**Kick-off: ceiling-hung six-axis laser cutting arm**

Our dealers build cutting cells for press shops. They need a six-axis robot arm that hangs over the work and trims pressed sheet panels with a fibre laser, so that the floor stays free for loading. They install it, and service it on site with hand tools.

**Performance**
- Payload 20 kg. Reach 1,811 mm from the vertical axis to the wrist centre.
- Load moments up to 40 N m about the first two wrist axes and 20 N m about the last.
- At least 150°/s on the three main axes and 300°/s on the wrist axes. At least 300° of swing about the vertical.
- Repeatability 0.1 mm.
- The nozzle follows sheet that lies up to 7 mm high or low, at 150 mm/s.

**It must fit**
- The cell's portal: four M16 bolts on a 290 mm square. All that hangs there weighs 300 kg at most.
- Our controller: 200 V servo supply, 1 kW on average.
- A 500 W laser with a QBH fibre plug. Nitrogen or air at 10 bar and water at 3 bar come in 6 mm tubes.
- Dealers' other tools: four M6 on a 63 mm circle, round a free passage of at least 45 mm.

**Surroundings and service**
- Spatter and metal dust. No lubricant may drip on the work.
- ISO 10218-1 applies.
- An operator changes the protective window without realigning the beam. A dealer can replace all the arm's cabling.

**Making it**
- 400 a year. Works cost up to €15,000 for arm and cutting head, without controller, laser and portal.
- We are a machine builder with our own machining. We can cut only straight teeth on cylindrical gears. All tooling together may cost €100,000.

The designer's answer:

**What each joint has to hold**

The worst static case is the arm stretched out level, with 20 kg centred 204 mm beyond the wrist centre (40 N m). I estimate 30 kg for the upper arm, 37 for the elbow, and 13 each for forearm and wrist.

- J2, the shoulder: 9.81 × (30×0.40 + 37×0.89 + 13×1.34 + 13×1.66 + 20×1.87) = 1,190 N m.
- J3, the elbow: 9.81 × (37×0.10 + 13×0.55 + 13×0.87 + 20×1.08) = 430 N m.
- J1 is vertical and holds no weight. It accelerates 30×0.55² + 37×1.04² + 13×1.49² + 13×1.81² + 20×2.02² = 202 kg m², the turret's own share left out.

**Cables through the middle of J1**

A motor on the J1 axis would save two gears. But the cables would then go round the outside: 300° round the turret's 258 mm boss is 0.68 m of slack, hanging in the spatter. So the motor stands 128 mm off the axis. Its 31-tooth gear drives a 97-tooth wheel that runs on ball bearings round a fixed steel pipe with a 44 mm bore. The wheel's hub carries the centre gear of a hollow cycloidal reducer, 126.6:1 in all. Peak torque of 2,450 N m gives 2,450/202 = 12 rad/s², the motor's own inertia left out.

**Shoulder and elbow without belts or springs**

J2 and J3 each have a motor on the axis, with a long input gear that reaches into a cycloidal reducer. The reducer's main bearings carry the next link from one side, so there is no second bearing and no fork.

- J2: 139.7:1, rated 1,225 N m against 1,190. The motor holds 1,190/139.7 = 8.5 N m of its 12, before losses.
- J3: 127.5:1, rated 412 N m against 430, with a peak rating of 1,030. The 412 is a rating for life in motion; for holding, the peak rating counts, and the motor gives 430/127.5 = 3.4 N m of its 6, before losses. Even if it always moved at 430 N m, the reducer would keep (412/430)^(10/3) = 87% of its rated life. The next larger one would add weight at the elbow, where J2 has only 35 N m to spare, so I keep this one.

The brakes hold 12 × 139.7 = 1,676 N m at J2 and 6 × 127.5 = 765 N m at J3.

**A wrist with a hole through it**

The flange needs a free passage. A J6 motor on the tilting body would have to lie beside it: 60 mm more on a body 104 mm wide, and 1.7 kg off the payload. Both wrist motors therefore sit in the forearm. J5 has a spur pair and a hypoid pair, 82.5:1. J6 goes through a spur pair, a hypoid pair on the J5 axis and a bevel pair round the 50 mm bore, 52.4:1. J4 has a spur and a hypoid pair too, 58.9:1.

Hollow precision reducers would be simpler, but three of them weigh on the €15,000. We hob the spur gears ourselves and buy hypoid and bevel gears as lapped pairs. At an assumed efficiency of 0.65, J4 gives 2.4 × 58.9 × 0.65 = 92 N m, J5 70 and J6 44.

J5 also turns the J6 drive, and the controller must cancel that. With both at 300°/s, the J6 motor runs at 50 × (52.4 + 27.2) = 3,980 rpm of its 5,000.

**Iron above, aluminium below**

Base and turret are cast iron: cheap, stiff, and close to the ceiling. Of the upper arm's 30 kg, its casting is about 17; the rest is mostly reducer parts. In iron with the same walls the casting would weigh 17 × 7.2/2.68 = 46 kg. That adds about 100 N m at J2, which is too much. So the upper arm and all castings beyond it are aluminium A356.

At 400 a year and €100,000 for tooling, eleven pieces are sand cast; a die for the metre-long arm alone could use up that sum. Sand asks for 1.5° of draft, 3 mm of stock on milled faces, and holes through which cores are held. Rubber plugs close two of them in the upper arm and two in the elbow housing. The gears that we hob are case-hardened 16MnCr5, and flat covers are laser cut.

**Stops that don't rely on a screw**

J1, J2 and J3 end on steel pins with rubber sleeves. Each pin sits deep in a bore, which takes the bending; its M12 screw only keeps it there. At J1, peak torque pushes with 2,450/0.175 = 14 kN, 44 mm above the bore. The 32 mm pin sees 197 MPa. At 195°/s, though, the arm brings ½ × 202 × 3.4² = 1,170 J. At 14 kN that takes 84 mm, the sleeve is 3 mm thick, and the pin would bend. J1 needs a stop that absorbs this within the 61 mm, or 20° at each end, that its swing has beyond 300°. That takes 1,170/0.061 = 19 kN, and 14 more if the motor still pushes, so over 33 kN. J2 brings ½ × 163 × 3.05² = 760 J to a 5 mm sleeve, J3 ½ × 37.5 × 3.14² = 185 J to one of 3 mm: both need softer stops too.

**Letting the head follow the sheet**

Moving six axes to correct the nozzle's height would accelerate the whole arm. A bought ball screw slide moves only the head: 8.5 mm each way at 175 mm/s. A capacitive sensor reads the gap through the nozzle.

The protective window sits in a holder that stays screwed to the head. A union nut releases the tube below it, and a 2 mm pin sets that tube's angle on return. The centring screws are not touched.

**Two sets of lines**

Fibre, gas and water could pass through the hollow wrist, but J4 and J6 would twist the fibre. They hang from a spring balancer with 1.5 m of cord instead, where a dealer can reach them.

The motor harness runs through J1, the upper arm and J4. Through J1 it is free over 545 mm between clips, so 170° of swing twists it by 312° a metre; through J4 it is 200° over 628 mm, or 318°. Loops of 740 and 850 mm serve shoulder and elbow. Outside the base, motor wires lie in silicone-coated glass-fibre sleeve. A bulkhead closes the forearm's mouth against dust.

**Keeping oil off the work**

Three joints run in grease, and J4 and the wrist in oil. Joints have O-rings, and lip seals run on hardened, ground tracks. As the arm hangs, J4's gearbox has its drain on the underside and is filled to a gauge at its upper gears.

**Order of building**

The J1 reducer, pipe and centre gears go into the turret, and the turret onto the base. J2 reducer, upper arm, elbow housing, and J4 gearbox with forearm follow. The harness goes in next, because the J1 and wrist motors then cover some of its clips. The wrist is built and shimmed on the bench and bolted on; covers and head come last.

**Check against the brief**

- Reach: met, 150 + 790 + √(250² + 835²) = 1,811.6 mm.
- Payload 20 kg: J3 holds it at full stretch, 430 N m against a peak rating of 1,030, but is 4% over its life rating there; its life with 20 kg is to be worked out for a real cycle. J2 has only 3% in hand, on estimated masses, so the links must be weighed.
- Wrist moments: met at the assumed efficiency, 92, 70 and 44 N m for 40, 40 and 20.
- Speeds: met, 175°/s or more on the main axes for 150 (J2's motor allows 6 × 4,200/139.7 = 180) and 360°/s or more on the wrist for 300 (J5's allows 6 × 5,000/82.5 = 364).
- Swing: met by the arm, 340°, of which J1's new stop must leave 300°; with the cutting head on, its lines limit it at long reach. At full reach those 300° end opposite the balancer, which hangs 0.75 m off the J1 axis: 0.75 + 1.81 = 2.56 m, and the lines reach 2.4: missed there. Lines and cord must be longer; by how much, and how they pass the turret, is to be worked out.
- Repeatability: to be tested.
- Height following: stroke and speed met, 8.5 mm each way at 175 mm/s for 7 mm at 150; the sensor's signal is to be tested.
- Mass: not shown. 250 kg of arm, by estimate, and 20 kg of load leave 30 of the 300 kg for balancer, lines and errors, so the arm must be weighed.
- Portal bolts, fibre plug, tube sizes and 200 V supply: met, with four 18 mm holes on a 290 mm square, a QBH socket, 6 mm fittings and 200 V motors.
- Laser power of 500 W, gas at 10 bar and water at 3 bar: to be tested.
- Tool flange: met, four M6 on 63 mm and a 50 mm passage for at least 45.
- Average power, drips, spatter and dust: to be tested.
- ISO 10218-1: brakes and stops are there, but the stops of J1, J2 and J3 are too hard and must change; conformity and full-speed impact are to be tested.
- Window change: to be tested.
- Cabling: replaceable as one piece, but the J1 and wrist motors must come off. Time to be tested.
- Installing and service with hand tools: to be tested with a dealer.
- Works cost and tooling: not costed, nor are our machine hours for 400 a year worked out; release needs both. Sand castings, iron for base and turret, and hypoid gears in the wrist serve them.

Trade-offs I accept: with the head on and J6 as drawn, J5 is limited to −125° to +112°. The fibre stays open: the balancer lines, as drawn, reach about 2.4 m from the balancer, and beyond that the arm could tear the fibre while it carries the beam. The longer lines must reach wherever the arm can take the head, and the laser's fibre interlock must cut the beam if the fibre tears all the same. With J3 folded right back, the elbow loop bends tighter than its encoder cables like. That is open too: its length or clips must change, or you must agree to less J3 travel. I do accept that some casting edges that the chamfer mill can't follow need deburring by hand.

**The stops, the fibre and the elbow loop are not ready**

The model that follows has none of these changes yet. All hold up its release, the longer lines too.

design.py (build123d, millimetres) builds the pieces and their assembly, and ends with product, the parts list, where each made piece names the folder of its shop programs. Its other words: bodies: what moves as one, the first standing still; joins: how the copies of a body hold; joints: a tree, each at 0 in the pose drawn; stops: copies that meet at the end of a range; couples: gears, screws, belts and cables; cables: drawn only; order: each copy with the way it comes from, and how far; show: about six seconds of the product at work; stands: false if it is held, hung or bolted down; mounted: what a wall, door or bench holds; yearly: how many are made in a year; spec: the ratings, loads, sizes and flows of such a product; drives: what moves each axis; tools: tool points with their payload; harnesses: wires and cables with their ends, holds and runs, cut to length. Part 1 of 6:

FILE: design.py
"""Six-axis laser cutting arm, 20 kg payload, 1,811 mm reach, hung from the ceiling.

Each link has a frame of its own: x forward, y toward the upper arm's side, z up.
"""
import math
from collections import namedtuple
from functools import cache

from build123d import *


PX, NX, PY, NY, PZ, NZ = (1, 0, 0), (-1, 0, 0), (0, 1, 0), (0, -1, 0), (0, 0, 1), (0, 0, -1)
ZERO = (0, 0, 0)

# ---------------------------------------------------------------- axes and pose
CEILING = 1707  # of the mounting face over the work
J2_X, J2_Z = 150, -525
UPPER_ARM, ELBOW_DROP, FOREARM, FLANGE_X = 790, 250, 835, 100
J2_POSE, J3_POSE, J6_POSE = -38, -36, 2
# The controller limits every axis; the stoppers of J1, J2 and J3 stand up to 3 degrees further out.
# J5's range is that of the bare wrist: with the cutting head on and J6 as drawn, it is -125 to 112
RANGES = {"J1": (-170, 170), "J2": (-100, 160), "J3": (-85, 195), "J4": (-200, 200), "J5": (-180, 180), "J6": (-450, 450)}  # J3 against the upper arm
SLIDE_STROKE = 8.5

# ---------------------------------------------------------------- shop practice
STOCK, DRAFT, LEAD_IN = 3, 1.5, 0.5  # machining stock, degrees of draft, chamfers
EDGE_BREAK = 0.3  # the mill breaks the edges of the large castings, and small pieces are tumbled; both are drawn square
SLIP, EASY, PRESS = 0.04, 0.08, 0.012  # play of a spigot and of a large one, grip of a pressed bearing
COVER_WALL, CAST_GAP = 5, 3  # the gap that is kept from a raw cast face
NOTCH = 4  # each axis is mastered with a gauge blade, which enters a notch in both of its links at zero
PITCH = {3: 0.5, 4: 0.7, 5: 0.8, 6: 1, 8: 1.25, 10: 1.5, 12: 1.75}
RING_PITCH = 1.5  # of the M36 fine threads
CLEARANCE = {3: 3.4, 4: 4.5, 5: 5.5, 6: 6.6, 8: 9, 10: 11, 12: 13.5, 16: 18}
R_EIGHTH, R_EIGHTH_PITCH = 9.728, 0.907  # ISO 7 R1/8 grease inlets
KEYS = {9: (3, 1.2), 14: (5, 2), 15: (5, 2), 19: (6, 2.5)}  # DIN 6885: width, height over the shaft

# ---------------------------------------------------------------- servo motors
Motor = namedtuple("Motor", "size length flange pilot boss circle screw shaft reach tap torque kw rpm grams")
MOTORS = {
    "J1": Motor(130, 240, 13, 110, 4, 145, 8, 19, 44, 0, 12, 2.7, 4200, 14000),
    "J2": Motor(130, 240, 13, 110, 4, 145, 8, 19, 34, 6, 12, 2.7, 4200, 14000),
    "J3": Motor(130, 185, 13, 110, 4, 145, 8, 19, 34, 6, 6, 1.4, 4000, 10000),
    "J4": Motor(80, 135, 8, 70, 3, 90, 5, 14, 36, 5, 2.4, 0.75, 4000, 3400),
    "J5": Motor(60, 115, 6, 50, 2.5, 70, 4, 9, 25, 3, 1.3, 0.5, 5000, 1700),
    "J6": Motor(60, 115, 6, 50, 2.5, 70, 4, 9, 25, 3, 1.3, 0.5, 5000, 1700),
}
STATOR_END, BRAKE_END, CAP_SIZE = 0.64, 0.84, 0.72  # shares of a motor's length and size
SOCKET_HEIGHT, SOCKET_MOUTHS = 10, {"J1": (NZ, PX), "J2": (NY, PX), "J4": (PY, PY), "J6": (NY, NY)}  # power, encoder: those that aren't straight (PX) are angled

# ---------------------------------------------------------------- cycloidal reducers
Reducer = namedtuple("Reducer", "od flange pilot depth carrier out bore case_circle case_bolts case_screw out_circle out_angles out_screw "
                                "pins pin throw journal post post_at module sun planet gear_z rated grams")
REDUCERS = {
    "J1": Reducer(250, 20, 208, 32, 186, 37, 60, 232, 12, 10, 150, (30, 50, 70, 90), 12, 54, 6, 1.1, 20, 28, 62, 1.5, 52, 38, (-44, -34), 980, 18500),
    "J2": Reducer(238, 16, 190, 42, 160, 30, 36, 218, 16, 8, 132, (35, 51.5, 68.5, 85), 10, 52, 5, 1.0, 22, 26, 51, 1.25, 18, 48, (19, 29), 1225, 14000),
    "J3": Reducer(164, 14, 130, 34, 114, 26, 33, 151, 16, 6, 94, (41, 60, 79), 8, 50, 3.5, 0.7, 14, 16, 35, 1, 17, 43, (17, 25), 412, 6000),
}
CRANK_ANGLES = (0, 120, 240)
CARRIER_SEAL = {"J1": (172, 2.5), "J2": (150, 2), "J3": (108, 2)}  # O-rings under the carriers: bore, cord; the sealant round the bolts is left out
CARRIER_RECESS, CARRIER_DOWEL = 4, {"J1": 10, "J2": 10, "J3": 6}
CARRIER_WASHER = {"J2": (10.5, 18, 1.6), "J3": (8.4, 15, 1.6)}  # ISO 7092, hardened: they spread the bolts' pull on the aluminium arm
J1_GREASE_WAY = 54  # the radius at which spent grease leaves the top of the J1 carrier

# ---------------------------------------------------------------- hypoid pairs of J4, J5 and J6
Hypoid = namedtuple("Hypoid", "teeth starts offset head inner outer depth crown")  # a negative offset is a left hand; inner, outer: the ring's toothed face
HYPOIDS = {"J4": Hypoid(60, 2, -30, 19, 84, 110, 2.2, 0.1), "J5": Hypoid(50, 1, -28, 17.5, 81, 104, 2.25, 0.03), "J6": Hypoid(33, 2, 14, 15, 47, 63, 1.8, 0.1)}
HYPOID_FLANKS, HYPOID_PLAY, ROOT_GAP = (15, 25), 0.02, 0.3  # pressure angles toward the pinion's tip and its shank; the ring's second flank is crowned
MESH_DROP = {j: h.head / 2 - h.depth for j, h in HYPOIDS.items()}  # from a ring's tooth tips to its pinion's axis
SHIM, SHIM_PILOT = 1, 0.6  # a shim lies behind each ring gear and bevel gear, chosen in steps of 0.02 to set backlash and tooth contact
Pinion = namedtuple("Pinion", "tip heel front rear seat")  # from the ring's axis: the ends of its teeth and of its bearings; seat: of the spur wheel
PINIONS = {"J4": Pinion(27, 51, 58, 101.1, 25), "J5": Pinion(31.5, 49, 67, 121, 16), "J6": Pinion(16, 31, 67, 121, 16)}
PINION_BEARING, PINION_COLLAR, PINION_RELIEF, PINION_NUT, PINION_KEY = (15, 35, 11), 19, 27, 12, 14

# ---------------------------------------------------------------- base
FOOT, FOOT_T, FOOT_HOLES = 343, 32, 290
BASE_ROWS = [(0, 152, 92), (-205, 134, 130)]  # z, half width, corner radius
BASE_ROOM = [(STOCK, 134, 74), (-186, 114, 110)]
BASE_TOP, BASE_NECK, BASE_BOLT_Z = -222, 216, -190
BOX_X, BOX_HALF, BOX_Z, BOX_WALL = -232, 104, -166, 13  # the cable box behind the base
PLATE_Z, PLATE_SIZE, PLATE_T, WINDOW = -86, (190, 136), 4.76, (160, 106)
PLATE_SCREWS = [(y, z) for y in (-87, 0, 87) for z in (-60, 60)]
SOCKET_AT, SOCKET_LENGTHS, SOCKET_CUT, SOCKET_SCREWS = [(-60, 0), (-4, 0)], (103, 83), 35, 32  # heavy-duty bulkhead housings, sizes 16B and 10B
BATTERY_AT, BATTERY_BOX, BATTERY_SCREWS = (57, 0), (64, 74, 17), [(0, -43), (0, 43)]
BATTERY_WALL, BATTERY_LID_SCREWS = 2.2, [(0, -31), (0, 31)]
BOARD_AT, BOARD_SIZE, BOARD_T, BOARD_GAP = (48, 0), (56, 96), 1.6, 10
BOARD_HOLES = [(x, y) for x in (-23, 23) for y in (-43, 43)]
BATTERY_LEAD, EARTH_AT = (30, 31), (-30, 48)
BASE_CLIP, BASE_EARTH_Y, J1_OUTLET = (-108, 0, -50), -26, (129, 0, -195)
STOP_RADIUS, STOP_LUG, STOP_PIN, STOP_SLEEVE, STOP_SOCKET, STOP_HEIGHT = 175, 20, 32, 38, 50, 52

# ---------------------------------------------------------------- J1 drive
J1_FACE, DECK_TOP, TURRET_PARTING, DECK_Z = -255, -286, -306, -354
J1_GEARS = (2, 31, 97)  # module, motor gear, centre gear
J1_MOTOR_Y = -J1_GEARS[0] * sum(J1_GEARS[1:]) / 2
GEAR_ROOM, GEAR_ROOM_Z = 204, -331
PIPE_D, PIPE_BORE, PIPE_FLANGE, PIPE_CIRCLE = 50, 44, 84, 72

# ---------------------------------------------------------------- turret and shoulder cover
J2_FACE, J2_MOTOR_Y, J2_RING, J2_HAUNCH = 120, 45, 244, (196, -402, 42)
J1_BOSS, DRUM, MOTOR_PAD = 258, 232, 72
APRON = ((-66, 270), (-200, 66), (-313, DECK_TOP))
APRON_FACETS = [("xy", (150, -200), (270, -116)), ("xy", (-66, -170), (-36, -200)), ("yz", (-200, -303), (-172, DECK_TOP))]
APRON_HOLE, APRON_HOLE_ANGLE = (194, -169.2, -295), -55  # a spare M6 in the front facet
WEB = ((-80, 235), (J2_MOTOR_Y - STOCK, 108), (-540, -294))
WEB_FACETS = [("xz", (-69, -344), (21, -500))]  # this flank and the front one stop the J2 buffer
WEB_POCKETS, WEB_FLOOR = [[(-30, -362), (60, -520), (60, -362)], [(82, -500), (212, -500), (212, -322), (106, -322), (82, -380)]], 66
GUSSET = ((238, 257 + STOCK), (-112, 66), (-525, -292))
GUSSET_FACETS = [("yz", (-112, -355), (-18, -525))]
EAR = (246, 42, 46)  # boss for a lifting eye: x, y, diameter
OUTLET = (234, 64, -624)  # grease drain under the J2 housing
SHOULDER_COVER, COVER_FRONT = ((-80, 263.5), (-225, 90), (-620, -314)), 257
# The cover is screwed tight to the front seat alone; at the rear its grommets slide on shoulder screws, which takes up 2 mm either way
COVER_SEATS, COVER_PAD, GROMMET, SHOULDER_SCREW = (-68, 255), 4, (6, 9, 13, 2, 10), (6, 12)  # grommet: bore, hole, lip, its height, barb
SHOULDER_FACETS = [("xy", (240, -225), (262, -160)), ("xy", (-42, -225), (-77, -203)), ("yz", (-225, -548), (-180, -618)), ("yz", (-50, -620), (44, -598)),
                   ("xz", (264, -540), (216, -620)), ("xz", (-80, -572), (-46, -620))]
SHOULDER_RIB = ((240, 269), (-108, 70), (-440, -315))
SHOULDER_RIB_FACETS = [("yz", (-108, -316), (-18, -440))]
SHOULDER_ROUND, SHOULDER_PARTING, SHOULDER_DRAIN = 24, ("y", -55), (198, -118, -618)
SHOULDER_FRONT_SCREWS, SHOULDER_REAR_SCREWS = [(-74, -388), (-10, -490)], [(-160, -343), (-115, -343)]
CLIP_PLATE_T, CLIP_PLATE_SCREWS = 6.35, [(-22, -378), (18, -378)]
TURRET_CLIPS = [(-8, -482, 10), (-22, -546, 14)]  # x, z, lean to the rear

# ---------------------------------------------------------------- upper arm
ARM_FACE, ARM_SKIN, ARM_PARTING, ARM_WALL = 146, 148, 160, 12
ARM_ROWS = [(0, 112, 214, 44), (-63, 105, 219, 38), (-126, 97, 225, 30), (-200, 89, 229, 24), (-320, 79, 228, 20), (-450, 74, 223, 20),
            (-580, 76, 217, 20), (-700, 81, 211, 24), (-790, 83, 206, 30)]  # z, half width, outer face, its corner radius
Hub = namedtuple("Hub", "z d rim top_d top well floor")
HUBS = {"J2": Hub(0, 244, 180, 184, 224, 156, 175), "J3": Hub(-UPPER_ARM, 178, 184, 144, 212, 116, 172)}
HUB_COVER_T = 1.9
CORE_HOLES, CORE_HOLE = (-460, -630), 26
STRAP_Z, STRAP_T = (-154, -126), 2.5
BUFFER_AT, BUFFER, BUFFER_PIN, BUFFER_SOCKET = (-47, -210), 50, 40, 42
J3_STOP_RADIUS, J3_STOP = 112, (34, 44)  # a post on the arm meets the two flanks of the elbow housing's box
J3_STOP_PIN, J3_STOP_SOCKET, STOP_SCREW_SEAT = 28, 32, 31
ARM_ENTRY, ARM_ENTRY_D, ARM_CLIP = (33, -184), 50, (-4, -221, 50)  # the harness dives into the arm; its clip: x, z, lean
ARM_EXIT, ARM_EXIT_Y, ARM_EXIT_W, ARM_REAR_CLIP, ARM_EARTH = (-560, -625), 181, 32, (-85, -700), (36, ARM_FACE, -240)

# ---------------------------------------------------------------- elbow
J3_FACE, J3_MOTOR_Y, J3_RING, CASING_Y = 124, 74, 180, 98
CASING = [(0, 0, 88), (-44, -160, 26), (22, -204, 24), (156, -268, 24), (198, -268, 24), (198, -146, 24)]  # x, z, radius
# A cored box carries the gearbox to the J3 ring; it fills the room that the upper arm and its stopper leave
SPINE_Y, SPINE_WALL = 138, 11
SPINE = ((30, 214), (80, SPINE_Y), (-284, 10))
SPINE_FACETS = [("xz", (40, 0), (62, -166)), ("xz", (62, -166), (149, -284)), ("xz", (214, -141), (118, -20)), ("xz", (118, -20), (60, 14)),
                ("xy", (150, SPINE_Y), (214, 104))]
SPINE_ROOM, SPINE_CORE_HOLES = [(84, -104, 16), (92, -158, 16), (122, -198, 16), (122, -76, 16)], [(106, -104), (106, -150)]
CASING_BOLTS, CASING_BOLT_Y = [(156, -150), (200, -150), (156, -198), (200, -198), (161, -270), (186, -270)], 104
CASING_DOWELS = [(178, -168), (178, -240)]
ELBOW_CLIPS = [(-44, -150, 32), (26, -192, 38)]  # x, z, dip
GEARBOX_X, GEARBOX_SIDE, GEARBOX_TOP = (140, 247), -76, -112
GEARBOX = ((GEARBOX_X[0] - STOCK - 2, GEARBOX_X[1] + STOCK + 2), (GEARBOX_SIDE, J3_MOTOR_Y + STOCK), (-328, -116))
GEARBOX_FACETS = [("yz", (-76, -292), (-38, -328)), ("yz", (77, -286), (34, -328)), ("yz", (-76, -222), (-42, -116)), ("yz", (77, -137), (50, -116))]
SPUR_BOX = ((100, 254), (-88, 28), (-160, GEARBOX_TOP + STOCK + 3))
SPUR_BOX_FACETS = [("xy", (238, -88), (254, -72)), ("yz", (-88, -146), (-76, -160))]
GEARBOX_POCKETS = [(240, (20, 43), (-176, -134)), (172, (-46, 30), (-176, -161)), (240, (-6, 30), (-176, -161))]
J4_GEARS = (1.5, 27, 53)
J4_PINION = (195, HYPOIDS["J4"].offset)
J4_MOTOR_X = J4_PINION[0] - J4_GEARS[0] * sum(J4_GEARS[1:]) / 2
J4_PLATE_T, J4_FLOOR = 12, -142
J4_PLATE = [(84, -74, 12), (232, -70, 16), (232, 12, 16), (84, 16, 12)]
J4_PLATE_SCREWS = [(120, -77), (234, -70), (234, 12), (120, 17)]
J4_BEARING, J4_BEARING_X, J4_BOLT_X, J4_BOLT_CIRCLE = (80, 120, 16), 229, 211, 68
J4_RING_X = J4_PINION[0] + MESH_DROP["J4"]
J4_CAP, J4_CAP_END, J4_CAP_CIRCLE, J4_LID, J4_LID_CIRCLE, J4_LID_PILOT = 148, 266, 135, 136, 120, 100
J4_CAP_SEAL, J4_TRACK = (123, 2), 100
PASSAGE, TUBE = 50, 55  # the hollow of J4 and J6, and the tubes round it
GAUGE_AT, GEARBOX_PAD = (214, -277), [(150, -280), (170, -280), (170, -246), (150, -246)]  # this sight glass serves a robot that stands on the floor
J4_HIGH_GAUGE, J4_FILLER, J4_DRAIN, J4_OIL_WAY = (102, -30, -130), (208, -4), (214, 0, -326), (224.5, -46)  # hung, it is filled to the spur gears
ELBOW_COVER = ((-76, 76), (-122, 110), (-130, 121))
ELBOW_FACETS = [("xz", (76, 60), (52, 121)), ("xz", (-76, 84), (-30, 121))]
ELBOW_BULGE = ((20, 186), (-92, 110), (-130, 50))
ELBOW_BULGE_FACETS = [("xy", (186, 34), (140, 84))]
ELBOW_NOTCHES = [([(-80, -62), (-80, -100), (-28, -100)], (-80, 130)), ([(52, -100), (104, -100), (82, -68)], (60, 130)),
                 ([(140, -100), (190, -100), (190, -52)], (-80, -30))]  # air gaps in the rim
ELBOW_VENTS = [((80, 108), (-100, -80), (35, 40)), ((174, 194), (-16, 12), (35, 40))]
PILLAR_SPOT = (21, 1.5)  # spot faces under the cover's washers: diameter, depth
ELBOW_RIM, ELBOW_PARTING, PILLARS, PILLAR_TOP = -97, -102, [(85, -71), (164, 19)], ELBOW_BULGE[2][1] - COVER_WALL

# ---------------------------------------------------------------- forearm
ROOT_X, ROOT_D, ROOT_END = 268, 128, 306
KEEL, KEEL_Z = 59, -101
FOREARM_ROWS = [(300, 56, 56, -58, 30), (345, 59, 58, -66, 36), (430, 65, 61, KEEL_Z, KEEL - 1),
                (722, 66, 67, KEEL_Z, KEEL)]  # x, half width, top, bottom, half width there
SEAM_Z, SHOULDER_Z, FOREARM_WALL, BELLY_WALL = -28, 27, 6, 4
BELLY_X, MOTOR_PLATE_X, LEDGE = (384, 650), (680, 690), 51
BELLY_SCREWS, BELLY_SCREW_Z = [(x, y) for x in (440, 505, 590, 634) for y in (-59, 59)], -38
WRIST_BOLTS, WRIST_DOWELS = [(side * y, z) for side in (-1, 1) for y, z in ((55.5, -35), (53.5, -66), (50, -91.5))], [(-56, -47), (56, -47)]
J6_MOTOR_X, J6_BRACKET_T, J6_BRACKET_FOOT = 524, 20, -40
COUPLING_D, COUPLING_Z, COUPLING_HUB = 29, (15, 38.5), 10  # from the J6 motor's flange
MOUTH, MOUTH_FLOOR = 49.4, -86  # the J5 motor passes through this milled opening
# A bulkhead, 42 mm inside the hood, shuts the motors' room; a dress pack would pass its grommet, and lie on the guard over the J6 shaft
BULKHEAD_T, BULKHEAD_RIM, BULKHEAD_SCREWS = 1.9, (9, 19), [(-52, -6), (52, -6), (-17, 53), (17, 53)]  # rim: length, width
DRESS_PORT, DRESS_GROMMET = (0, 14), (PASSAGE, 57, 2)  # grommet: hole, lip and its height
SHAFT_GUARD_X, SHAFT_GUARD_W, SHAFT_GUARD_PITCH = (J6_MOTOR_X + 1, BELLY_X[1] - 4), 46, 35
FOREARM_CLIP = (596, 4, 52)  # far forward, so that J4 twists a long stretch of the harness

# ---------------------------------------------------------------- wrist, about the wrist centre
WRIST_GEARS, BEVEL = (1, 20, 33), (1.5, 26, 50, 9)  # bevel: module, teeth, teeth, face width
BEVEL_BEARING, BEVEL_SEATS, BEVEL_HEXAGON = (30, 47, 9), (40, 62), 22  # the J6 ring gear drives the bevel pinion by the hexagon
PINION_YZ = {"J5": (HYPOIDS["J5"].offset, -75.5), "J6": (HYPOIDS["J6"].offset, -77)}
RING_FACE = {j: z + MESH_DROP[j] for j, (_, z) in PINION_YZ.items()}
SPUR_CENTRES, WRIST_MOTOR_Z = WRIST_GEARS[0] * sum(WRIST_GEARS[1:]) / 2, -51
SPUR_SLOPE = {j: math.degrees(math.asin((WRIST_MOTOR_Z - z) / SPUR_CENTRES)) for j, (_, z) in PINION_YZ.items()}
WRIST_MOTOR_Y = {j: y + SPUR_CENTRES * math.cos(math.radians(SPUR_SLOPE[j])) for j, (y, _) in PINION_YZ.items()}
SPUR_ROOM, SPUR_ROOM_D = [*PINION_YZ.values(), *((y, WRIST_MOTOR_Z - 4) for y in WRIST_MOTOR_Y.values())], 37
WRIST_REAR, WRIST_BLOCK, WRIST_FLOOR = MOTOR_PLATE_X[1] - FOREARM, FOREARM_ROWS[-1][0] - FOREARM, -128
CHEEK, CHEEK_Z, CHEEK_PARTING, CHEEK_ROOM, LID_T, LID_CIRCLE, RETAINER_CIRCLE = 126, (-90, -50), -62, 107, 3.04, 117, 112
RETAINER_SEAL, HUB_SEAL = (100, 2), (78, 1.5)  # O-rings: bore, cord
NECK = ((-125, -20), (-50, 50), (-99, -54))
NECK_FACETS = [("xz", (-68, -99), (-42, -89))]
J5_BEARING, J5_BEARING_Z, J5_BOLT_Z, J5_BOLT_CIRCLE, J5_DOWEL_ANGLE, J6_WEB_Z = (80, 96, 8), -59, -64.5, 72, 144, -69
J5_TRACK = 85
J5_BOLT_ANGLES = [side * a for side in (1, -1) for a in (54, 72, 90, 108, 126)]
# A second shim backs the J5 ring gear under its screws; it is ground to suit, 0.01 to 0.02 under the gap, so that the bearing stays clamped
HUB_SHIM_BORE, HUB_SHIM_D, HUB_SHIM_T = 65.5, 79, SHIM - SHIM_PILOT
TILT_X, TILT_PAD, TILT_SPIGOT = (-46, 81), -42, 64
TILT_ROWS = [(TILT_X[0] - STOCK, 41, 40, 20), (8, 45, 43, 22), (24, 46, 44, 23), (64, 47, 44, 24)]  # x, half width, half height, corner cut
TILT_CORE = [(60, -60), (66, -26), (74, 15)]  # diameter, from x
NOSE, TILT_RIB_Y, TILT_RIBS = 104, 50, [[(4, 31), (62, 16)], [(-36, -17), (62, -30)]]
J6_BEARING, J6_BEARING_X, J6_CAP_CIRCLE, J6_BOLT_CIRCLE, FLANGE_D = (70, 86, 8), 70, 95, 62, 75
TOOL_CIRCLE, TOOL_PILOT = 63, 72  # four M6 and a 6 mm pin; the 50 mm passage rules out the pilots of ISO 9409-1, so tools centre on the rim
KEEPER_THREAD, KEEPER_L = 36, 6.5  # M36x1.5 rings clamp the bearings of the J4, J5 and J6 pinions, and take 7 kN of thrust at peak torque

# ---------------------------------------------------------------- cutting head, about the flange's face
BRACKET_T, SIDE_Y = 12, 64
BRACKET = [(0, 0, 43), (58, -24, 6), (58, 24, 6)]
SIDE_PLATE = [(-2, 30), (-2, -60), (24, -140), (62, -140), (62, -33), (20, -33), (20, 30)]
SIDE_SCREWS, RAIL_SCREWS, AMPLIFIER_SCREWS = (-18, 0, 18), (-42, -112, -130), [(29, -58), (55, -94)]
BEAM_X, BEAM_Y, SCREW_Y = 45, -38, 52
RAIL_Z, RAIL_W, CARRIAGE_Z, SLIDE_MOTOR, SLIDE_MOTOR_Z, SLIDE_LEAD, COUPLER_TOP = (-156, -30), 30, (-114, -62), 42, (5, 95), 4, 118
HEAD_X, HEAD_Y, HEAD_Z, HEAD_EAR = (21, 69), (-62, 12), (-120, -58), 40
HEAD_SCREWS = [(y, z) for y in (25.5, 35) for z in (-72, -104)]
WATER_X, PORT_Y, WATER_Z, GAS_Z, SENSOR_Z = (30, 58), -8, -92, -160, -170
LENS, LENS_T, BEAM_BORE, TUBE_THREAD = 28, 4, 23, 33
FIBRE_TOP, COLLIMATOR_TOP, WINDOW_END, FOCUS_END, CONE_END, INSULATOR_END, NOZZLE_TIP = 30, -23, -153, -203, -245, -258, -274
FOCUS_RING_L, FIBRE_THREAD, FIBRE_GUIDE, FOCUS_LOCK_Z = 6.5, 20, 18, -34  # a turn of the ring lifts the fibre 1 mm and the focus 5 mm
HOLDER_SPIGOT, LENS_CELL_D, LENS_CELL_L = 34.5, 33, 8.7  # the focus lens shifts in its socket, which centres the beam in the nozzle
# Three unevenly spaced screws set the window holder to the head, and its pin sets the focus tube, which a union nut draws up
HOLDER_COLLAR, HOLDER_CIRCLE, HOLDER_ANGLES, HOLDER_L, HOLDER_PIN = (52, 4), 46, (90, 225, 315), 20, (2, 16.6)  # pin: diameter, radius
UNION_THREAD, UNION_L, UNION_LIP, WINDOW_SEAT = 39, 24.5, 7, -7
GUARD_FLANGE, GUARD_STEM, GUARD_NECK, GUARD_GAP, GUARD_SCREW_Z = (37.6, 5), 30, (24, 12), 1, 4  # the bush that insulates the focus tube
PLUNGER_SPOT = (8, 29.5)  # the spot face on which the plunger's hole starts: diameter, distance from the beam
HEAD_PLUGS_Z = (-64, -85)  # screws in spare holes
SPRING_PLUNGER_D = 5  # thread, M
SPRING_PLUNGER_L = 18  # body length, without the nose
SPRING_PLUNGER_NOSE = 2.4  # pin diameter
SPRING_PLUNGER_S = 2.3  # stroke; the nose stands out as far
SPRING_PLUNGER_SLOT = 0  # screwdriver slot's width; 0 with a hexagon socket
SPRING_PLUNGER_HEX = 1.5  # hexagon socket across flats; 0 with a slot
SPRING_PLUNGER_DEEP = 1.5  # depth of the slot or socket
BALANCER_AT, BALANCER_MOUTH = (665, 350, -378), -76  # in the base's frame; where its cord comes out
BALANCER_TRAVEL, BALANCER_CORD = 1500, 2.5


# ================================================================ ways of modelling
def on(point, way):
    """The plane through a point whose z looks along way."""
    return Plane(point, x_dir=PX if not way[0] else PZ if way[1] else PY, z_dir=way)


def along(point, way, distance):
    return tuple(p + w * distance for p, w in zip(point, way))


def polar(radius, angle):
    return radius * math.cos(math.radians(angle)), radius * math.sin(math.radians(angle))


def spaced(count, start=0):
    return [start + 360 * k / count for k in range(count)]


def circle_of(centre, way, diameter, angles):
    """The points of a bolt circle."""
    return [tuple(on(centre, way).from_local_coords(polar(diameter / 2, a))) for a in angles]


def corners(width, height):
    return [(-width / 2, -height / 2), (width / 2, -height / 2), (width / 2, height / 2), (-width / 2, height / 2)]


def lean(height):
    return abs(height) * math.tan(math.radians(DRAFT))


def hull(discs, inset=0):
    """The outline round discs (u, v, radius), listed anticlockwise."""
    discs = [(Vector(u, v), r - inset) for u, v, r in discs]
    if len(discs) == 1:
        return Wire.make_circle(discs[0][1], Plane(discs[0][0]))
    normals = [math.degrees(math.atan2((q - p).Y, (q - p).X) - math.acos((r - s) / (q - p).length)) for (p, r), (q, s) in zip(discs, discs[1:] + discs[:1])]
    edges = []
    for k, ((p, r), (q, s)) in enumerate(zip(discs, discs[1:] + discs[:1])):
        a, b = normals[k - 1], normals[k]
        edges.append(Edge.make_three_point_arc(*(p + polar(r, t) for t in (a, a + (b - a) % 360 / 2, b))))
        edges.append(Edge.make_line(p + polar(r, b), q + polar(s, b)))
    return Wire(edges)


def rounded(points, radii):
    """A polygon with rounded corners."""
    points = [Vector(p) for p in points]
    radii = radii if isinstance(radii, list) else [radii] * len(points)
    arcs = []
    for k, (p, r) in enumerate(zip(points, radii)):
        a, b = (points[k - 1] - p).normalized(), (points[(k + 1) % len(points)] - p).normalized()
        half = math.acos(a.dot(b)) / 2
        arcs.append((p + a * r / math.tan(half), p + (a + b).normalized() * (r / math.sin(half) - r), p + b * r / math.tan(half)))
    return Wire([e for arc, nxt in zip(arcs, arcs[1:] + arcs[:1]) for e in (Edge.make_three_point_arc(*arc), Edge.make_line(arc[2], nxt[0]))])


def prism(plane, outline, start, end):
    return Solid.extrude(plane.offset(start) * Face(outline), plane.z_dir * (end - start))


def drafted(plane, discs, *levels):
    """The hull of discs, drawn from the parting plane to each level with the pattern's draft."""
    return Solid.make_loft([plane.offset(z) * hull(discs, lean(z)) for z in sorted({0, *levels})], ruled=True)


def block(xs, ys, zs):
    return Solid.make_box(xs[1] - xs[0], ys[1] - ys[0], zs[1] - zs[0], Plane((xs[0], ys[0], zs[0])))


def rod(point, way, diameter, start, end):
    return Solid.make_cylinder(diameter / 2, end - start, on(along(point, way, start), way))


def boss(point, way, diameter, height):
    """A cast boss under the point, with stock on its face."""
    return Solid.make_cone(diameter / 2 + 2 * lean(height), diameter / 2, height + STOCK, on(along(point, way, -height), way))


def faceted(box, facets, radius, parting=None, wall=0):
    """A box with facets (a view and two points in it) and rounded edges. Its sides are drafted from parting (axis, level); with wall, the room inside."""
    middle = Vector(*(sum(span) / 2 for span in box))
    units = {"x": Vector(PX), "y": Vector(PY), "z": Vector(PZ)}
    sides = [(unit * end, unit * sign) for unit, span in zip(units.values(), box) for end, sign in zip(span, (-1, 1))]
    for view, a, b in facets:
        u, v = (units[c] for c in view)
        point, normal = u * a[0] + v * a[1], (u * (b[1] - a[1]) - v * (b[0] - a[0])).normalized()
        sides.append((point, normal if normal.dot(point - middle) > 0 else -normal))
    solid = block(*((lo - 50, hi + 50) for lo, hi in box))
    for point, normal in sides:
        normals = [normal]
        if parting and abs(normal.dot(pull := units[parting[0]])) < 1e-6:
            point += pull * (parting[1] - point.dot(pull))
            normals = [(normal + pull * lean(1) * sign).normalized() for sign in (-1, 1)]
        for n in normals:
            solid = solid.split(Plane(point - n * (radius + wall), z_dir=n), Keep.BOTTOM)
    return solid.offset_3d([], radius)


def blend(solid, radius):
    """Adds a solid to the piece that is being built, with a fillet where the two meet."""
    add(solid)
    fillet(edges(Select.NEW), radius)


def blended(first, second, radius):
    with BuildPart() as both:
        add(first)
        blend(second, radius)
    return both.part


Turned = namedtuple("Turned", "outer inner", defaults=((),))  # two lines of (diameter, z), z rising


def steps(start, *sections):
    """The line of a stepped shaft or bore: where it starts, then (diameter, where that ends)."""
    starts = [start, *(z for _, z in sections)]
    return [p for (d, z), z0 in zip(sections, starts) for p in ((d, z0), (d, z))]


def half_section(shape):
    """The (radius, z) corners of a turned piece; its square outside edges are chamfered."""
    inner = shape.inner or [(0, shape.outer[0][1]), (0, shape.outer[-1][1])]
    points, out = [Vector(d / 2, z) for d, z in [*shape.outer, *inner[::-1]]], []
    for k, p in enumerate(points):
        a, b = points[k - 1] - p, points[(k + 1) % len(points)] - p
        square = p.X > 0 and abs(a.dot(b)) < 1e-6 and b.cross(a).Z > 0 and min(a.length, b.length) > 2.4 * LEAD_IN
        out += [p + a.normalized() * LEAD_IN, p + b.normalized() * LEAD_IN] if square else [p]
    return [(p.X, p.Y) for p in out]


def section_of(shape):
    return Plane.XZ * Face(Wire.make_polygon(half_section(shape)))


Cut = namedtuple("Cut", "kind points way d depth over pitch", defaults=(0, 2 * STOCK, None))
"""A machined feature, at points on a face that looks along way; the cut starts over that face.
face: the hull of discs of d round the points; bore; seat: a fitting bore with a lead-in; groove: for an O-ring round the points, d = (bore, cord);
drill, ream, tap, flat (counterbore or spot face) and sink (countersink): holes."""


def groove_size(cord):
    """Width and depth of an O-ring's groove: 22% squeeze."""
    return round(1.35 * cord, 1), round(0.78 * cord, 2)


def tap_drill(cut):
    """Diameter and full depth of the hole under a thread."""
    pitch = cut.pitch or PITCH[cut.d]
    return round(cut.d - pitch + 0.01, 1), cut.depth + 1.6 * pitch


def face_outline(cut, diameter):
    """The outline round a cut's points, in the plane of the first."""
    plane = on(cut.points[0], cut.way)
    spots = [plane.to_local_coords(Vector(p)) for p in cut.points]
    middle = sum(spots, Vector()) / len(spots)
    return hull([(p.X, p.Y, diameter / 2) for p in sorted(spots, key=lambda p: math.atan2(p.Y - middle.Y, p.X - middle.X))])


def removed_by(cut):
    """The solids that a cut takes away."""
    if cut.kind == "face":
        return [prism(on(cut.points[0], cut.way), face_outline(cut, cut.d), -cut.depth, cut.over)]
    if cut.kind == "groove":
        width, depth = groove_size(cut.d[1])
        outer, inner = (face_outline(cut, sum(cut.d) + side * width) for side in (1, -1))
        return [Solid.extrude(on(cut.points[0], cut.way).offset(-depth) * Face(outer, [inner]), Vector(cut.way) * (depth + 1))]
    r, z = cut.d / 2, -cut.depth
    if cut.kind == "tap":
        core, deep = tap_drill(cut)
        line = [(r, z), (core / 2, z), (core / 2, -deep), (0, -deep - (0.3 * core if core < 20 else 0))]
    else:
        line = {"seat": [(r + LEAD_IN, 0), (r, -LEAD_IN), (r, z), (0, z)], "sink": [(r, 0), (0, -r)],
                "drill": [(r, z), (0, z - 0.6 * r)],
                "ream": [(r, z), (r - 0.1, z), (r - 0.1, z - 1), (0, z - 1 - 0.6 * (r - 0.1))]}.get(cut.kind, [(r, z), (0, z)])
    line = [(0, cut.over), (line[0][0], cut.over), *line]
    tool = Solid.revolve(Plane.XZ * Face(Wire.make_polygon(line)), 360, Axis.Z)
    return [on(p, cut.way) * tool for p in cut.points]


def machine(cuts):
    """Takes the cuts out of the piece that is being built."""
    for cut in cuts:
        add(removed_by(cut), mode=Mode.SUBTRACT, clean=False)


def seal_recess(point, way, diameter, cord):
    """The recess for an O-ring round the mouth of a bore."""
    width, deep = groove_size(cord)
    return Cut("bore", [point], way, diameter + 2 * width, deep)


def sealed_seat(point, way, diameter, depth, cord):
    recess = seal_recess(point, way, diameter, cord)
    return [recess, Cut("seat", [along(point, way, -recess.depth)], way, diameter, depth - recess.depth)]


def dowel_seats(points, way, d, depth):
    """A reamed hole for the first dowel, and for the second a slot that points at the first."""
    toward = tuple((Vector(points[0]) - Vector(points[1])).normalized())
    return [Cut("ream", points[:1], way, d, depth), Cut("face", [along(points[1], toward, side * d / 2) for side in (-1, 1)], way, d, depth)]


def zero_notch(centre, way, radius, angle, depth=3):
    """A mastering notch, from that radius out through the rim of a face."""
    return Cut("face", [circle_of(centre, way, 2 * r, [angle])[0] for r in (radius, radius + 2 * NOTCH)], way, NOTCH, depth)


def stop_socket(point, way, diameter, depth):
    """The bore that takes a stopper's bending, and the thread of the screw that only keeps it there."""
    return [Cut("seat", [point], way, diameter, depth), Cut("tap", [along(point, way, -depth)], way, 12, 21)]


def motor_screws(joint, point, way):
    return circle_of(point, way, MOTORS[joint].circle, spaced(4, 45))


def case_bolts(joint, point, way):
    r = REDUCERS[joint]
    return circle_of(point, way, r.case_circle, spaced(r.case_bolts, 180 / r.case_bolts))


def carrier_bolts(joint, point, way):
    r = REDUCERS[joint]
    return circle_of(point, way, r.out_circle, [c + a for c in CRANK_ANGLES for a in r.out_angles])


def carrier_seat(joint, point, way, through):
    """Recess, O-ring groove, dowel slot and bolt holes for a reducer's carrier, in the face at point."""
    r, floor = REDUCERS[joint], along(point, way, -CARRIER_RECESS)
    return [Cut("seat", [point], way, r.carrier, CARRIER_RECESS), Cut("groove", [floor], way, CARRIER_SEAL[joint]),
            Cut("face", [along(floor, NX, r.post_at + side) for side in (-1.5, 1.5)], way, CARRIER_DOWEL[joint], CARRIER_DOWEL[joint] + 1),
            Cut("drill", carrier_bolts(joint, floor, way), way, CLEARANCE[r.out_screw], through)]


def pinion_seat(joint, point, way, floor, end):
    """Bearing seat, keeper's thread, relief for the inner ring and passage of a pinion, in a floor; floor and end are measured from the ring's axis."""
    depth = floor - PINIONS[joint].front
    return [Cut("seat", [point], way, PINION_BEARING[1], depth), Cut("flat", [point], way, PINION_RELIEF, depth + 1),
            Cut("flat", [point], way, PINION_COLLAR + 1, floor - end), Cut("tap", [point], way, KEEPER_THREAD, KEEPER_L + 3, pitch=RING_PITCH)]


def tooth_flank(module, teeth):
    """(radius, half the tooth's angle) from root to tip of a 20 degree involute tooth, thinned for backlash."""
    pitch, pressure = module * teeth / 2, math.radians(20)
    base, root, tip = pitch * math.cos(pressure), pitch - 1.25 * module, pitch + module
    start = max(base, root + 0.1 * module)
    involute = lambda a: math.tan(a) - a
    half = lambda r: math.degrees((math.pi / 2 - 0.04) / teeth + involute(pressure) - involute(math.acos(base / r)))
    return [(root, half(start)), *((r, half(r)) for r in (start, (start + tip) / 2, tip))]


def gear_face(module, teeth):
    """A spur gear's outline, with a tooth on +x."""
    flank, edges = tooth_flank(module, teeth), []
    for a in spaced(teeth):
        up, down = [polar(r, a - h) for r, h in flank], [polar(r, a + h) for r, h in flank[::-1]]
        edges += [Edge.make_line(*up[:2]), Edge.make_three_point_arc(*up[1:]), Edge.make_line(up[3], down[0]), Edge.make_three_point_arc(*down[:3]),
                  Edge.make_line(*down[2:]), Edge.make_line(down[3], polar(flank[0][0], a + 360 / teeth - flank[0][1]))]
    return Face(Wire(edges))


def tip_of(module, teeth):
    return module * (teeth + 2)


def cut_teeth(module, teeth, start, end):
    gaps = Face(Wire.make_circle(tip_of(module, teeth) / 2 + 1), [gear_face(module, teeth).outer_wire()])
    extrude(Pos(0, 0, start) * gaps, end - start, dir=PZ, mode=Mode.SUBTRACT)


def cut_keyway(shaft, start, end):
    width, height = KEYS[shaft]
    add(block((0, shaft / 2 + height + 0.3), (-width / 2, width / 2), (start, end)), mode=Mode.SUBTRACT)


def key_on(shaft, start, end, oversize=-SLIP / 2):
    width, height = KEYS[shaft]
    ends = [(0, z, (width + oversize) / 2) for z in (start + width / 2, end - width / 2)]
    return prism(Plane.YZ, hull(ends), shaft / 2 + height - width, shaft / 2 + height)


def meshing(teeth, mate_teeth, mate_angle, direction):
    """The angle at which a gear stands, if it lies in that direction from its mate."""
    return direction + 180 - (180 - mate_teeth * (direction - mate_angle)) / teeth


def turned_piece(shape, cuts=()):
    with BuildPart() as piece:
        revolve(section_of(shape), Axis.Z)
        machine(cuts)
    return piece.part


def machined_piece(blank, cuts):
    with BuildPart() as piece:
        add(blank)
        machine(cuts)
    return piece.part


# ================================================================ base
CLIP_BORE = {"main": 25, "arm": 18, "wrist": 12}  # P-clips, by the bundle that they hold


def clip_leg(size):
    """From a P-clip's bundle to its screw."""
    return CLIP_BORE[size] / 2 + 10


def clip_screw(plane, size):
    return tuple(plane.from_local_coords((clip_leg(size), 0, 0)))


BASE_CLIP_PLANE = Plane(BASE_CLIP, x_dir=PY, z_dir=PZ)
BASE_EARTH, J1_VENT = along(BASE_CLIP, PY, BASE_EARTH_Y), (J1_GREASE_WAY, 0, BASE_TOP + CARRIER_RECESS)
FOOT_BOLTS = [(x, y, -FOOT_T + 2) for x, y in corners(FOOT_HOLES, FOOT_HOLES)]
BASE_JACKS = [Cut("tap", [(x, y, STOCK) for x, y in corners(FOOT_HOLES - 56, FOOT - 20)], PZ, 8, FOOT_T + 9),
              Cut("tap", circle_of((0, 0, BASE_TOP - STOCK), PZ, 130, [a + b for a in CRANK_ANGLES for b in (-10, 10)]),
                  NZ, 8, 42)]  # for levelling and jacking screws
BASE_CUTS = [
    Cut("face", [(x - 30, y, 0) for x, y in corners(FOOT + 40, FOOT - 20)], PZ, 90),
    Cut("flat", carrier_bolts("J1", (0, 0, BASE_BOLT_Z), PZ), PZ, 22),
    Cut("face", [along(BASE_CLIP, PY, y) for y in (-26, 26)], PZ, 44), Cut("tap", [clip_screw(BASE_CLIP_PLANE, "main")], PZ, 6, 12),
    Cut("tap", [BASE_EARTH], PZ, 5, 12),
    Cut("face", [(0, 0, BASE_TOP)], NZ, BASE_NECK + 20), *carrier_seat("J1", (0, 0, BASE_TOP), NZ, 33),
    Cut("bore", [(0, 0, BASE_TOP)], NZ, PIPE_FLANGE + 8, 38), zero_notch((0, 0, BASE_TOP), NZ, BASE_NECK / 2 - 5, -90),
    seal_recess(J1_VENT, NZ, 6, 1.5), Cut("drill", [J1_VENT], NZ, 5, J1_OUTLET[2] - J1_VENT[2]),
    Cut("flat", [J1_OUTLET], PX, 17, over=9), Cut("tap", [J1_OUTLET], PX, 8, 13), Cut("drill", [J1_OUTLET], PX, 6.8, J1_OUTLET[0] - J1_GREASE_WAY + 1),
    Cut("flat", FOOT_BOLTS, NZ, 34), Cut("drill", [(x, y, 0) for x, y, _ in FOOT_BOLTS], PZ, CLEARANCE[16], FOOT_T + 1),
    Cut("face", [(BOX_X, y, PLATE_Z + z) for y, z in corners(170, 140)], NX, 90, over=12),
    Cut("face", [(BOX_X, y, PLATE_Z + z) for y, z in corners(WINDOW[0] - 17, WINDOW[1] - 17)], NX, 17, BOX_WALL + 5),
    Cut("tap", [(BOX_X, y, PLATE_Z + z) for y, z in PLATE_SCREWS], NX, 5, 9),
]


def base_body(rows):
    return Solid.make_loft([Pos(0, 0, z) * rounded(corners(2 * half, 2 * half), r) for z, half, r in rows], ruled=True)


def cable_box(wall):
    r, rear, half = 14 - 2 * bool(wall), BOX_X + (wall or -2 * STOCK), BOX_HALF - (wall or -2)
    return drafted(Plane.XY.offset(STOCK), [(rear + r, r - half, r), (-90, r - half, r), (-90, half - r, r), (rear + r, half - r, r)], BOX_Z + wall - STOCK)


@cache
def base_room():
    post = drafted(Plane.XY.offset(BASE_BOLT_Z), [(BASE_CLIP[0], y, 16) for y in (-24, 24)], BASE_CLIP[2] + STOCK - BASE_BOLT_Z)
    return base_body(BASE_ROOM) + cable_box(BOX_WALL) - post


@cache
def base_casting():
    parting = Plane.XY.offset(STOCK)
    with BuildPart() as base:
        add(drafted(parting, [(x, y, 26) for x, y in corners(FOOT - 52, FOOT - 52)], -FOOT_T - STOCK))
        fillet(base.edges().group_by(Axis.Z)[0], 4)
        blend(base_body(BASE_ROWS), 8)
        fillet(base.edges().group_by(Axis.Z)[0], 14)
        blend(boss((0, 0, BASE_TOP), NZ, BASE_NECK, 24), 5)
        box = cable_box(0)
        blend(box.fillet(2, box.edges().group_by(Axis.Z)[0]), 5)
        lug = drafted(parting, [(-STOP_RADIUS - 2, 0, STOP_LUG / 2 + 6), (-140, 0, STOP_LUG / 2 + 6)], BASE_TOP - 1)  # the J1 stopper meets it
        add(lug.fillet(2, lug.edges().group_by(Axis.Z)[0]))
        add(base_room(), mode=Mode.SUBTRACT)
    return base.part


def make_base():
    return machined_piece(base_casting(), BASE_JACKS + BASE_CUTS)


# ================================================================ turret
J1_MOTOR_AT, J2_MOTOR_AT, J2_AT = (0, J1_MOTOR_Y, DECK_Z), (J2_X, J2_MOTOR_Y, J2_Z), (J2_X, J2_FACE, J2_Z)
J1_INLET, J2_INLET = (-72, -30, DECK_Z), (J2_X, 66, J2_Z - J2_RING / 2 + 2)
STOPPER_AT = (STOP_RADIUS, 0, J1_FACE)
TURRET_MOUNTS = [Cut("tap", [(x, y, DECK_TOP) for x, y in ((110, -170), (150, -100), (205, -110), (205, -30))], PZ, 8, 30),
                 Cut("tap", [(x, J2_MOTOR_Y - STOCK, z) for x, z in ((100, -378), (190, -360))], NY, 8, 27),
                 Cut("drill", circle_of(along(J2_AT, PY, STOCK), PY, REDUCERS["J2"].case_circle, (22.5, 67.5, 112.5)),
                     PY, 8, 82)]  # for equipment, and for driving the J2 reducer out

TURRET_CUTS = [
    Cut("face", [(0, 0, J1_FACE)], PZ, J1_BOSS + 20), *sealed_seat((0, 0, J1_FACE), PZ, REDUCERS["J1"].pilot, 33, 2.5),
    Cut("bore", [(0, 0, J1_FACE - 33)], PZ, GEAR_ROOM, J1_FACE - 33 - GEAR_ROOM_Z), Cut("tap", case_bolts("J1", (0, 0, J1_FACE), PZ), PZ, 10, 18),
    Cut("face", [STOPPER_AT, along(STOPPER_AT, NX, 20)], PZ, 84), *stop_socket(STOPPER_AT, PZ, STOP_PIN, STOP_SOCKET),
    zero_notch((0, 0, J1_FACE), PZ, J1_BOSS / 2 - 4, 90),
    Cut("flat", [(*EAR[:2], DECK_TOP - 2)], PZ, 26, over=10), Cut("tap", [(*EAR[:2], DECK_TOP - 2)], PZ, 10, 18),
    Cut("face", [J2_AT, (J2_X + 20, J2_FACE, J2_Z + 55)], PY, J2_RING + 12),
    *sealed_seat(J2_AT, PY, REDUCERS["J2"].pilot, 45, 2.5), Cut("tap", case_bolts("J2", J2_AT, PY), PY, 8, 17),
    zero_notch(J2_AT, PY, J2_RING / 2 - 5, 180),
    Cut("face", [(x, J1_MOTOR_Y + y, DECK_Z) for x, y in corners(110, 110)[:2]] + [(x, 6, DECK_Z) for x in (-90, 90)], NZ, 56),
    Cut("face", [(0, 0, DECK_Z)], NZ, 78),
    *sealed_seat(J1_MOTOR_AT, NZ, 110, 6, 2.5), Cut("bore", [J1_MOTOR_AT], NZ, 72, 45.5), Cut("seat", [along(J1_MOTOR_AT, PZ, 45.5)], NZ, 42, 15.5),
    Cut("tap", motor_screws("J1", J1_MOTOR_AT, NZ), NZ, 8, 15),
    Cut("seat", [(0, 0, DECK_Z)], NZ, 72, 9), Cut("bore", [(0, 0, DECK_Z)], NZ, 58, 25),
    Cut("tap", [J1_INLET], NZ, R_EIGHTH, 11, pitch=R_EIGHTH_PITCH), Cut("drill", [J1_INLET], NZ, 5, 25),
    Cut("flat", [OUTLET], NZ, 34), Cut("tap", [OUTLET], NZ, 8, 13), Cut("drill", [OUTLET], NZ, 6.8, 76),
    Cut("flat", [J2_INLET], NZ, 16), Cut("tap", [J2_INLET], NZ, R_EIGHTH, 11, pitch=R_EIGHTH_PITCH), Cut("drill", [J2_INLET], NZ, 5, 40),
    Cut("face", [(J2_X + x, J2_MOTOR_Y, J2_Z + z) for x, z in corners(94, 94)], NY, 56),
    seal_recess(J2_MOTOR_AT, NY, 110, 2.5), Cut("seat", [along(J2_AT, NY, 45)], PY, 110, 29), Cut("tap", motor_screws("J2", J2_MOTOR_AT, NY), NY, 8, 15),
    Cut("face", [(x, J2_MOTOR_Y, z) for x, z in ((-60, -390), (30, -390), (40, -540), (-60, -540))], NY, 52),
    Cut("tap", [(x, J2_MOTOR_Y, z) for x, z in CLIP_PLATE_SCREWS], NY, 6, 10),
    Cut("face", [(COVER_SEATS[1], y, z) for y, z in ((-110, -340), (60, -340), (18, -515), (-110, -515))], PX, 52, over=18),
    Cut("tap", [(COVER_SEATS[1], y, z) for y, z in SHOULDER_FRONT_SCREWS], PX, 5, 11),
    Cut("face", [(COVER_SEATS[0] - 12, y, DECK_Z) for y in (-190, -104)], NZ, 24, 38),
    Cut("tap", [(COVER_SEATS[0], y, z) for y, z in SHOULDER_REAR_SCREWS], NX, 5, 11.5), Cut("tap", [APRON_HOLE], (*polar(1, APRON_HOLE_ANGLE), 0), 6, 12),
]


def j2_hollow():
    """What the side core leaves open in the J2 housing."""
    r = REDUCERS["J2"]
    grease_ways = [prism(on(J2_AT, PY), hull([(*port, 10), (0, 0, 24)]), -60, -40) for port in ((80, 22), (0, 80))]
    return [rod(J2_AT, PY, r.pilot - 2 * STOCK, -45 + STOCK, 10), rod(J2_AT, PY, 110 - 2 * STOCK, -90, 0), *grease_ways]


def web_pockets():
    with BuildPart() as pockets:
        with BuildSketch(Plane.XZ.offset(-WEB_FLOOR)) as outlines:
            for points in WEB_POCKETS:
                Polygon(*points, align=None)
            with Locations((J2_X, J2_Z)):
                Circle(J2_RING / 2, mode=Mode.SUBTRACT)
            fillet(outlines.vertices(), 10)
        extrude(amount=WEB_FLOOR - J2_FACE - 2 * STOCK)
        fillet(pockets.edges().group_by(Axis.Y)[0], 6)
    return pockets.part


@cache
def turret_casting():
    parting, split_at = Plane.XY.offset(TURRET_PARTING), ("z", TURRET_PARTING)
    deck = DECK_Z - STOCK - TURRET_PARTING
    with BuildPart() as turret:
        add(prism(Plane.XZ, hull([(J2_X, J2_Z, J2_RING / 2), J2_HAUNCH]), -J2_FACE - STOCK, STOCK - J2_MOTOR_Y))
        fillet(turret.edges().group_by(Axis.Y)[0], 10)
        add(faceted(WEB, WEB_FACETS, 6))
        add(web_pockets(), mode=Mode.SUBTRACT)
        add(faceted(APRON, APRON_FACETS, 5, split_at))
        add(faceted(GUSSET, GUSSET_FACETS, 5))
        add(drafted(parting, [(0, 0, J1_BOSS / 2 + 1)], -5, J1_FACE + STOCK - TURRET_PARTING))
        add(drafted(parting, [(0, 0, DRUM / 2)], deck))
        add(drafted(parting, [(x, J1_MOTOR_Y + y, 28) for x, y in corners(2 * MOTOR_PAD - 50, 2 * MOTOR_PAD - 52)], deck))
        add(drafted(parting, [(*EAR[:2], EAR[2] / 2 + 3)], -5, DECK_TOP + 3 - TURRET_PARTING))
        add(drafted(parting, [(STOP_RADIUS, 0, 31), (J1_BOSS / 2, 0, 22)], -32, J1_FACE + STOCK - TURRET_PARTING))
        add(boss(OUTLET, NZ, 28, 40))
        add(drafted(Plane.XY.offset(J1_FACE + STOCK), [(0, 0, GEAR_ROOM / 2 - STOCK)], GEAR_ROOM_Z - J1_FACE), mode=Mode.SUBTRACT)
        add([*j2_hollow(), rod(J1_MOTOR_AT, PZ, 72 - 2 * STOCK, -10, 20)], mode=Mode.SUBTRACT)
    return turret.part


def make_turret():
    return machined_piece(turret_casting(), TURRET_MOUNTS + TURRET_CUTS)


SHOULDER_FRONT = [(COVER_FRONT + COVER_PAD, y, z) for y, z in SHOULDER_FRONT_SCREWS]
SHOULDER_REAR = [(-MOTOR_PAD - COVER_PAD, y, z) for y, z in SHOULDER_REAR_SCREWS]
SHOULDER_COVER_CUTS = [Cut("drill", SHOULDER_FRONT, PX, 6, 7), Cut("drill", SHOULDER_REAR, NX, GROMMET[1], 5), Cut("drill", [SHOULDER_DRAIN], NZ, 12, 7)]


def shoulder_cover_outside():
    return blended(faceted(SHOULDER_COVER, SHOULDER_FACETS, SHOULDER_ROUND, SHOULDER_PARTING),
                   faceted(SHOULDER_RIB, SHOULDER_RIB_FACETS, 5, SHOULDER_PARTING), 5)


@cache
def shoulder_cover_casting():
    """Open at the top and toward the upper arm: it slides on over both motors."""
    with BuildPart() as cover:
        add(shoulder_cover_outside())
        add(faceted(SHOULDER_COVER, SHOULDER_FACETS, SHOULDER_ROUND - COVER_WALL, SHOULDER_PARTING, COVER_WALL), mode=Mode.SUBTRACT)
        add(faceted(SHOULDER_RIB, SHOULDER_RIB_FACETS, 3, SHOULDER_PARTING, COVER_WALL), mode=Mode.SUBTRACT)  # the wall follows the raised rib
        split(bisect_by=Plane.XZ.offset(-J2_MOTOR_Y + STOCK + 2))
        add(prism(Plane.XY, rounded([(-MOTOR_PAD, -205), (140, -205), (COVER_FRONT, -124), (COVER_FRONT, 80), (-MOTOR_PAD, 80)], [22, 20, 6, 6, 6]),
                  -362, -300), mode=Mode.SUBTRACT)
        add([block((-90, 0), (-102, 0), (-362, -300)), block((-90, -52), (-205, 0), (-332, -300))], mode=Mode.SUBTRACT)
        add([prism(Plane.XY, rounded([(-120, -34), (78, -34), (78, 90), (-120, 90)], 30), *span) for span in ((-640, -550), (-362, -300))],
            mode=Mode.SUBTRACT)  # between these two its rear wall shields the harness
        add([block((200, COVER_FRONT), (-120, 80), (-530, -300)), block((200, 280), (-160, -109), (-334, -300))], mode=Mode.SUBTRACT)
        for cut, pad in zip(SHOULDER_COVER_CUTS, (SHOULDER_FRONT[0][0] - COVER_SEATS[1], COVER_PAD)):  # a pad and a recess for each screw
            add([rod(p, cut.way, cut.d + 14, -pad, 0) for p in cut.points])
            add([rod(p, cut.way, cut.d + 7, 0, 12) for p in cut.points], mode=Mode.SUBTRACT)
    return cover.part


def make_shoulder_cover():
    return machined_piece(shoulder_cover_casting(), SHOULDER_COVER_CUTS)


# ================================================================ upper arm
def leaning_clip(x, y, z, angle):
    """A clip on a face that looks to -y; its leg points along angle, from +x toward +z."""
    u, v = polar(1, angle)
    return Plane((x, y, z), x_dir=(u, 0, v), z_dir=NY)


ARM_CLIP_PLANES = [leaning_clip(ARM_CLIP[0], ARM_FACE, ARM_CLIP[1], -ARM_CLIP[2]),
                   Plane((ARM_REAR_CLIP[0], ARM_PARTING + 4, ARM_REAR_CLIP[1]), x_dir=PY, z_dir=NX)]
BUFFER_SEAT, J3_STOP_SEAT = (BUFFER_AT[0], ARM_FACE, BUFFER_AT[1]), (0, ARM_FACE, J3_STOP_RADIUS - UPPER_ARM)


def hub_screws(hub, y):
    return circle_of((0, y, hub.z), PY, hub.well + 12, spaced(6))


def hub_cuts(joint):
    hub = HUBS[joint]
    face, top, floor = ((0, y, hub.z) for y in (ARM_FACE, hub.top, hub.floor))
    return [Cut("face", [face], NY, hub.d + 6), *carrier_seat(joint, face, NY, 30), Cut("bore", [face], NY, 30, 13),
            zero_notch(face, NY, hub.d / 2 - 5, 180), Cut("face", [top], PY, hub.top_d + 10), Cut("bore", [floor], PY, hub.well - 3),
            Cut("tap", hub_screws(hub, hub.top), PY, 4, 10), Cut("tap", [floor], PY, 8, hub.floor - ARM_FACE - 10)]  # the grease outlet, beyond the reducer


ARM_MOUNTS = [Cut("tap", [(x, 232, z) for x, z in (ARM_ENTRY, *((0, z) for z in CORE_HOLES))], PY, 8, 32)]  # for a dress pack
UPPER_ARM_CUTS = [
    *hub_cuts("J2"), *hub_cuts("J3"),
    Cut("face", [BUFFER_SEAT, ARM_EARTH], NY, 66), Cut("face", [J3_STOP_SEAT], NY, 52),
    *stop_socket(BUFFER_SEAT, NY, BUFFER_PIN, BUFFER_SOCKET), *stop_socket(J3_STOP_SEAT, NY, J3_STOP_PIN, J3_STOP_SOCKET),
    Cut("tap", [clip_screw(ARM_CLIP_PLANES[0], "arm")], NY, 6, 17), Cut("tap", [ARM_EARTH], NY, 5, 17),
    Cut("bore", [(0, ARM_SKIN + 2, z) for z in CORE_HOLES], NY, CORE_HOLE + 8),
    Cut("seat", [(0, ARM_SKIN + 2, z) for z in CORE_HOLES], NY, CORE_HOLE, ARM_WALL),
    Cut("tap", [clip_screw(ARM_CLIP_PLANES[1], "arm")], NX, 6, 12),
]


def arm_section(z, half, outer, radius, wall=0):
    points = [(wall - half, ARM_SKIN + wall), (half - wall, ARM_SKIN + wall), (half - wall - 3, outer - wall), (wall + 3 - half, outer - wall)]
    near, far = max(ARM_PARTING - ARM_SKIN - wall, 5), max(radius - wall, 5)
    return Pos(0, 0, z) * rounded(points, [near, near, far, far])


def arm_room():
    pillars = [rod(BUFFER_SEAT, PY, BUFFER_PIN + 26, 0, 90), rod(J3_STOP_SEAT, PY, J3_STOP_PIN + 22, 0, 90)]  # round the stoppers' sockets
    return Solid.make_loft([arm_section(*row, ARM_WALL) for row in ARM_ROWS[2:-1]]) - pillars


def arm_openings():
    """The holes through which the core is held: x, z, diameter."""
    return [(*ARM_ENTRY, ARM_ENTRY_D), *((0, z, CORE_HOLE - 4) for z in CORE_HOLES)]


def arm_exit(wider=0, start=-90, end=-55):
    """The slot in the back of the arm, where the harness comes out."""
    return prism(Plane.YZ, hull([(ARM_EXIT_Y, z, ARM_EXIT_W / 2 + wider) for z in ARM_EXIT]), start, end)


def arm_hub(hub):
    with BuildPart() as drum:
        with BuildSketch(Plane.XY.offset(hub.z)) as profile:
            Polygon((0, ARM_FACE - STOCK), (hub.d / 2 - 0.5, ARM_FACE - STOCK), (hub.d / 2, ARM_PARTING),
                    (hub.d / 2 - 1, hub.rim), (hub.top_d / 2 - 2, hub.top + STOCK), (0, hub.top + STOCK), align=None)
            fillet(profile.vertices().filter_by(lambda v: abs(v.Y - hub.rim) < 0.1), 30)
        revolve(axis=Axis((0, 0, hub.z), PY))
    return drum.part
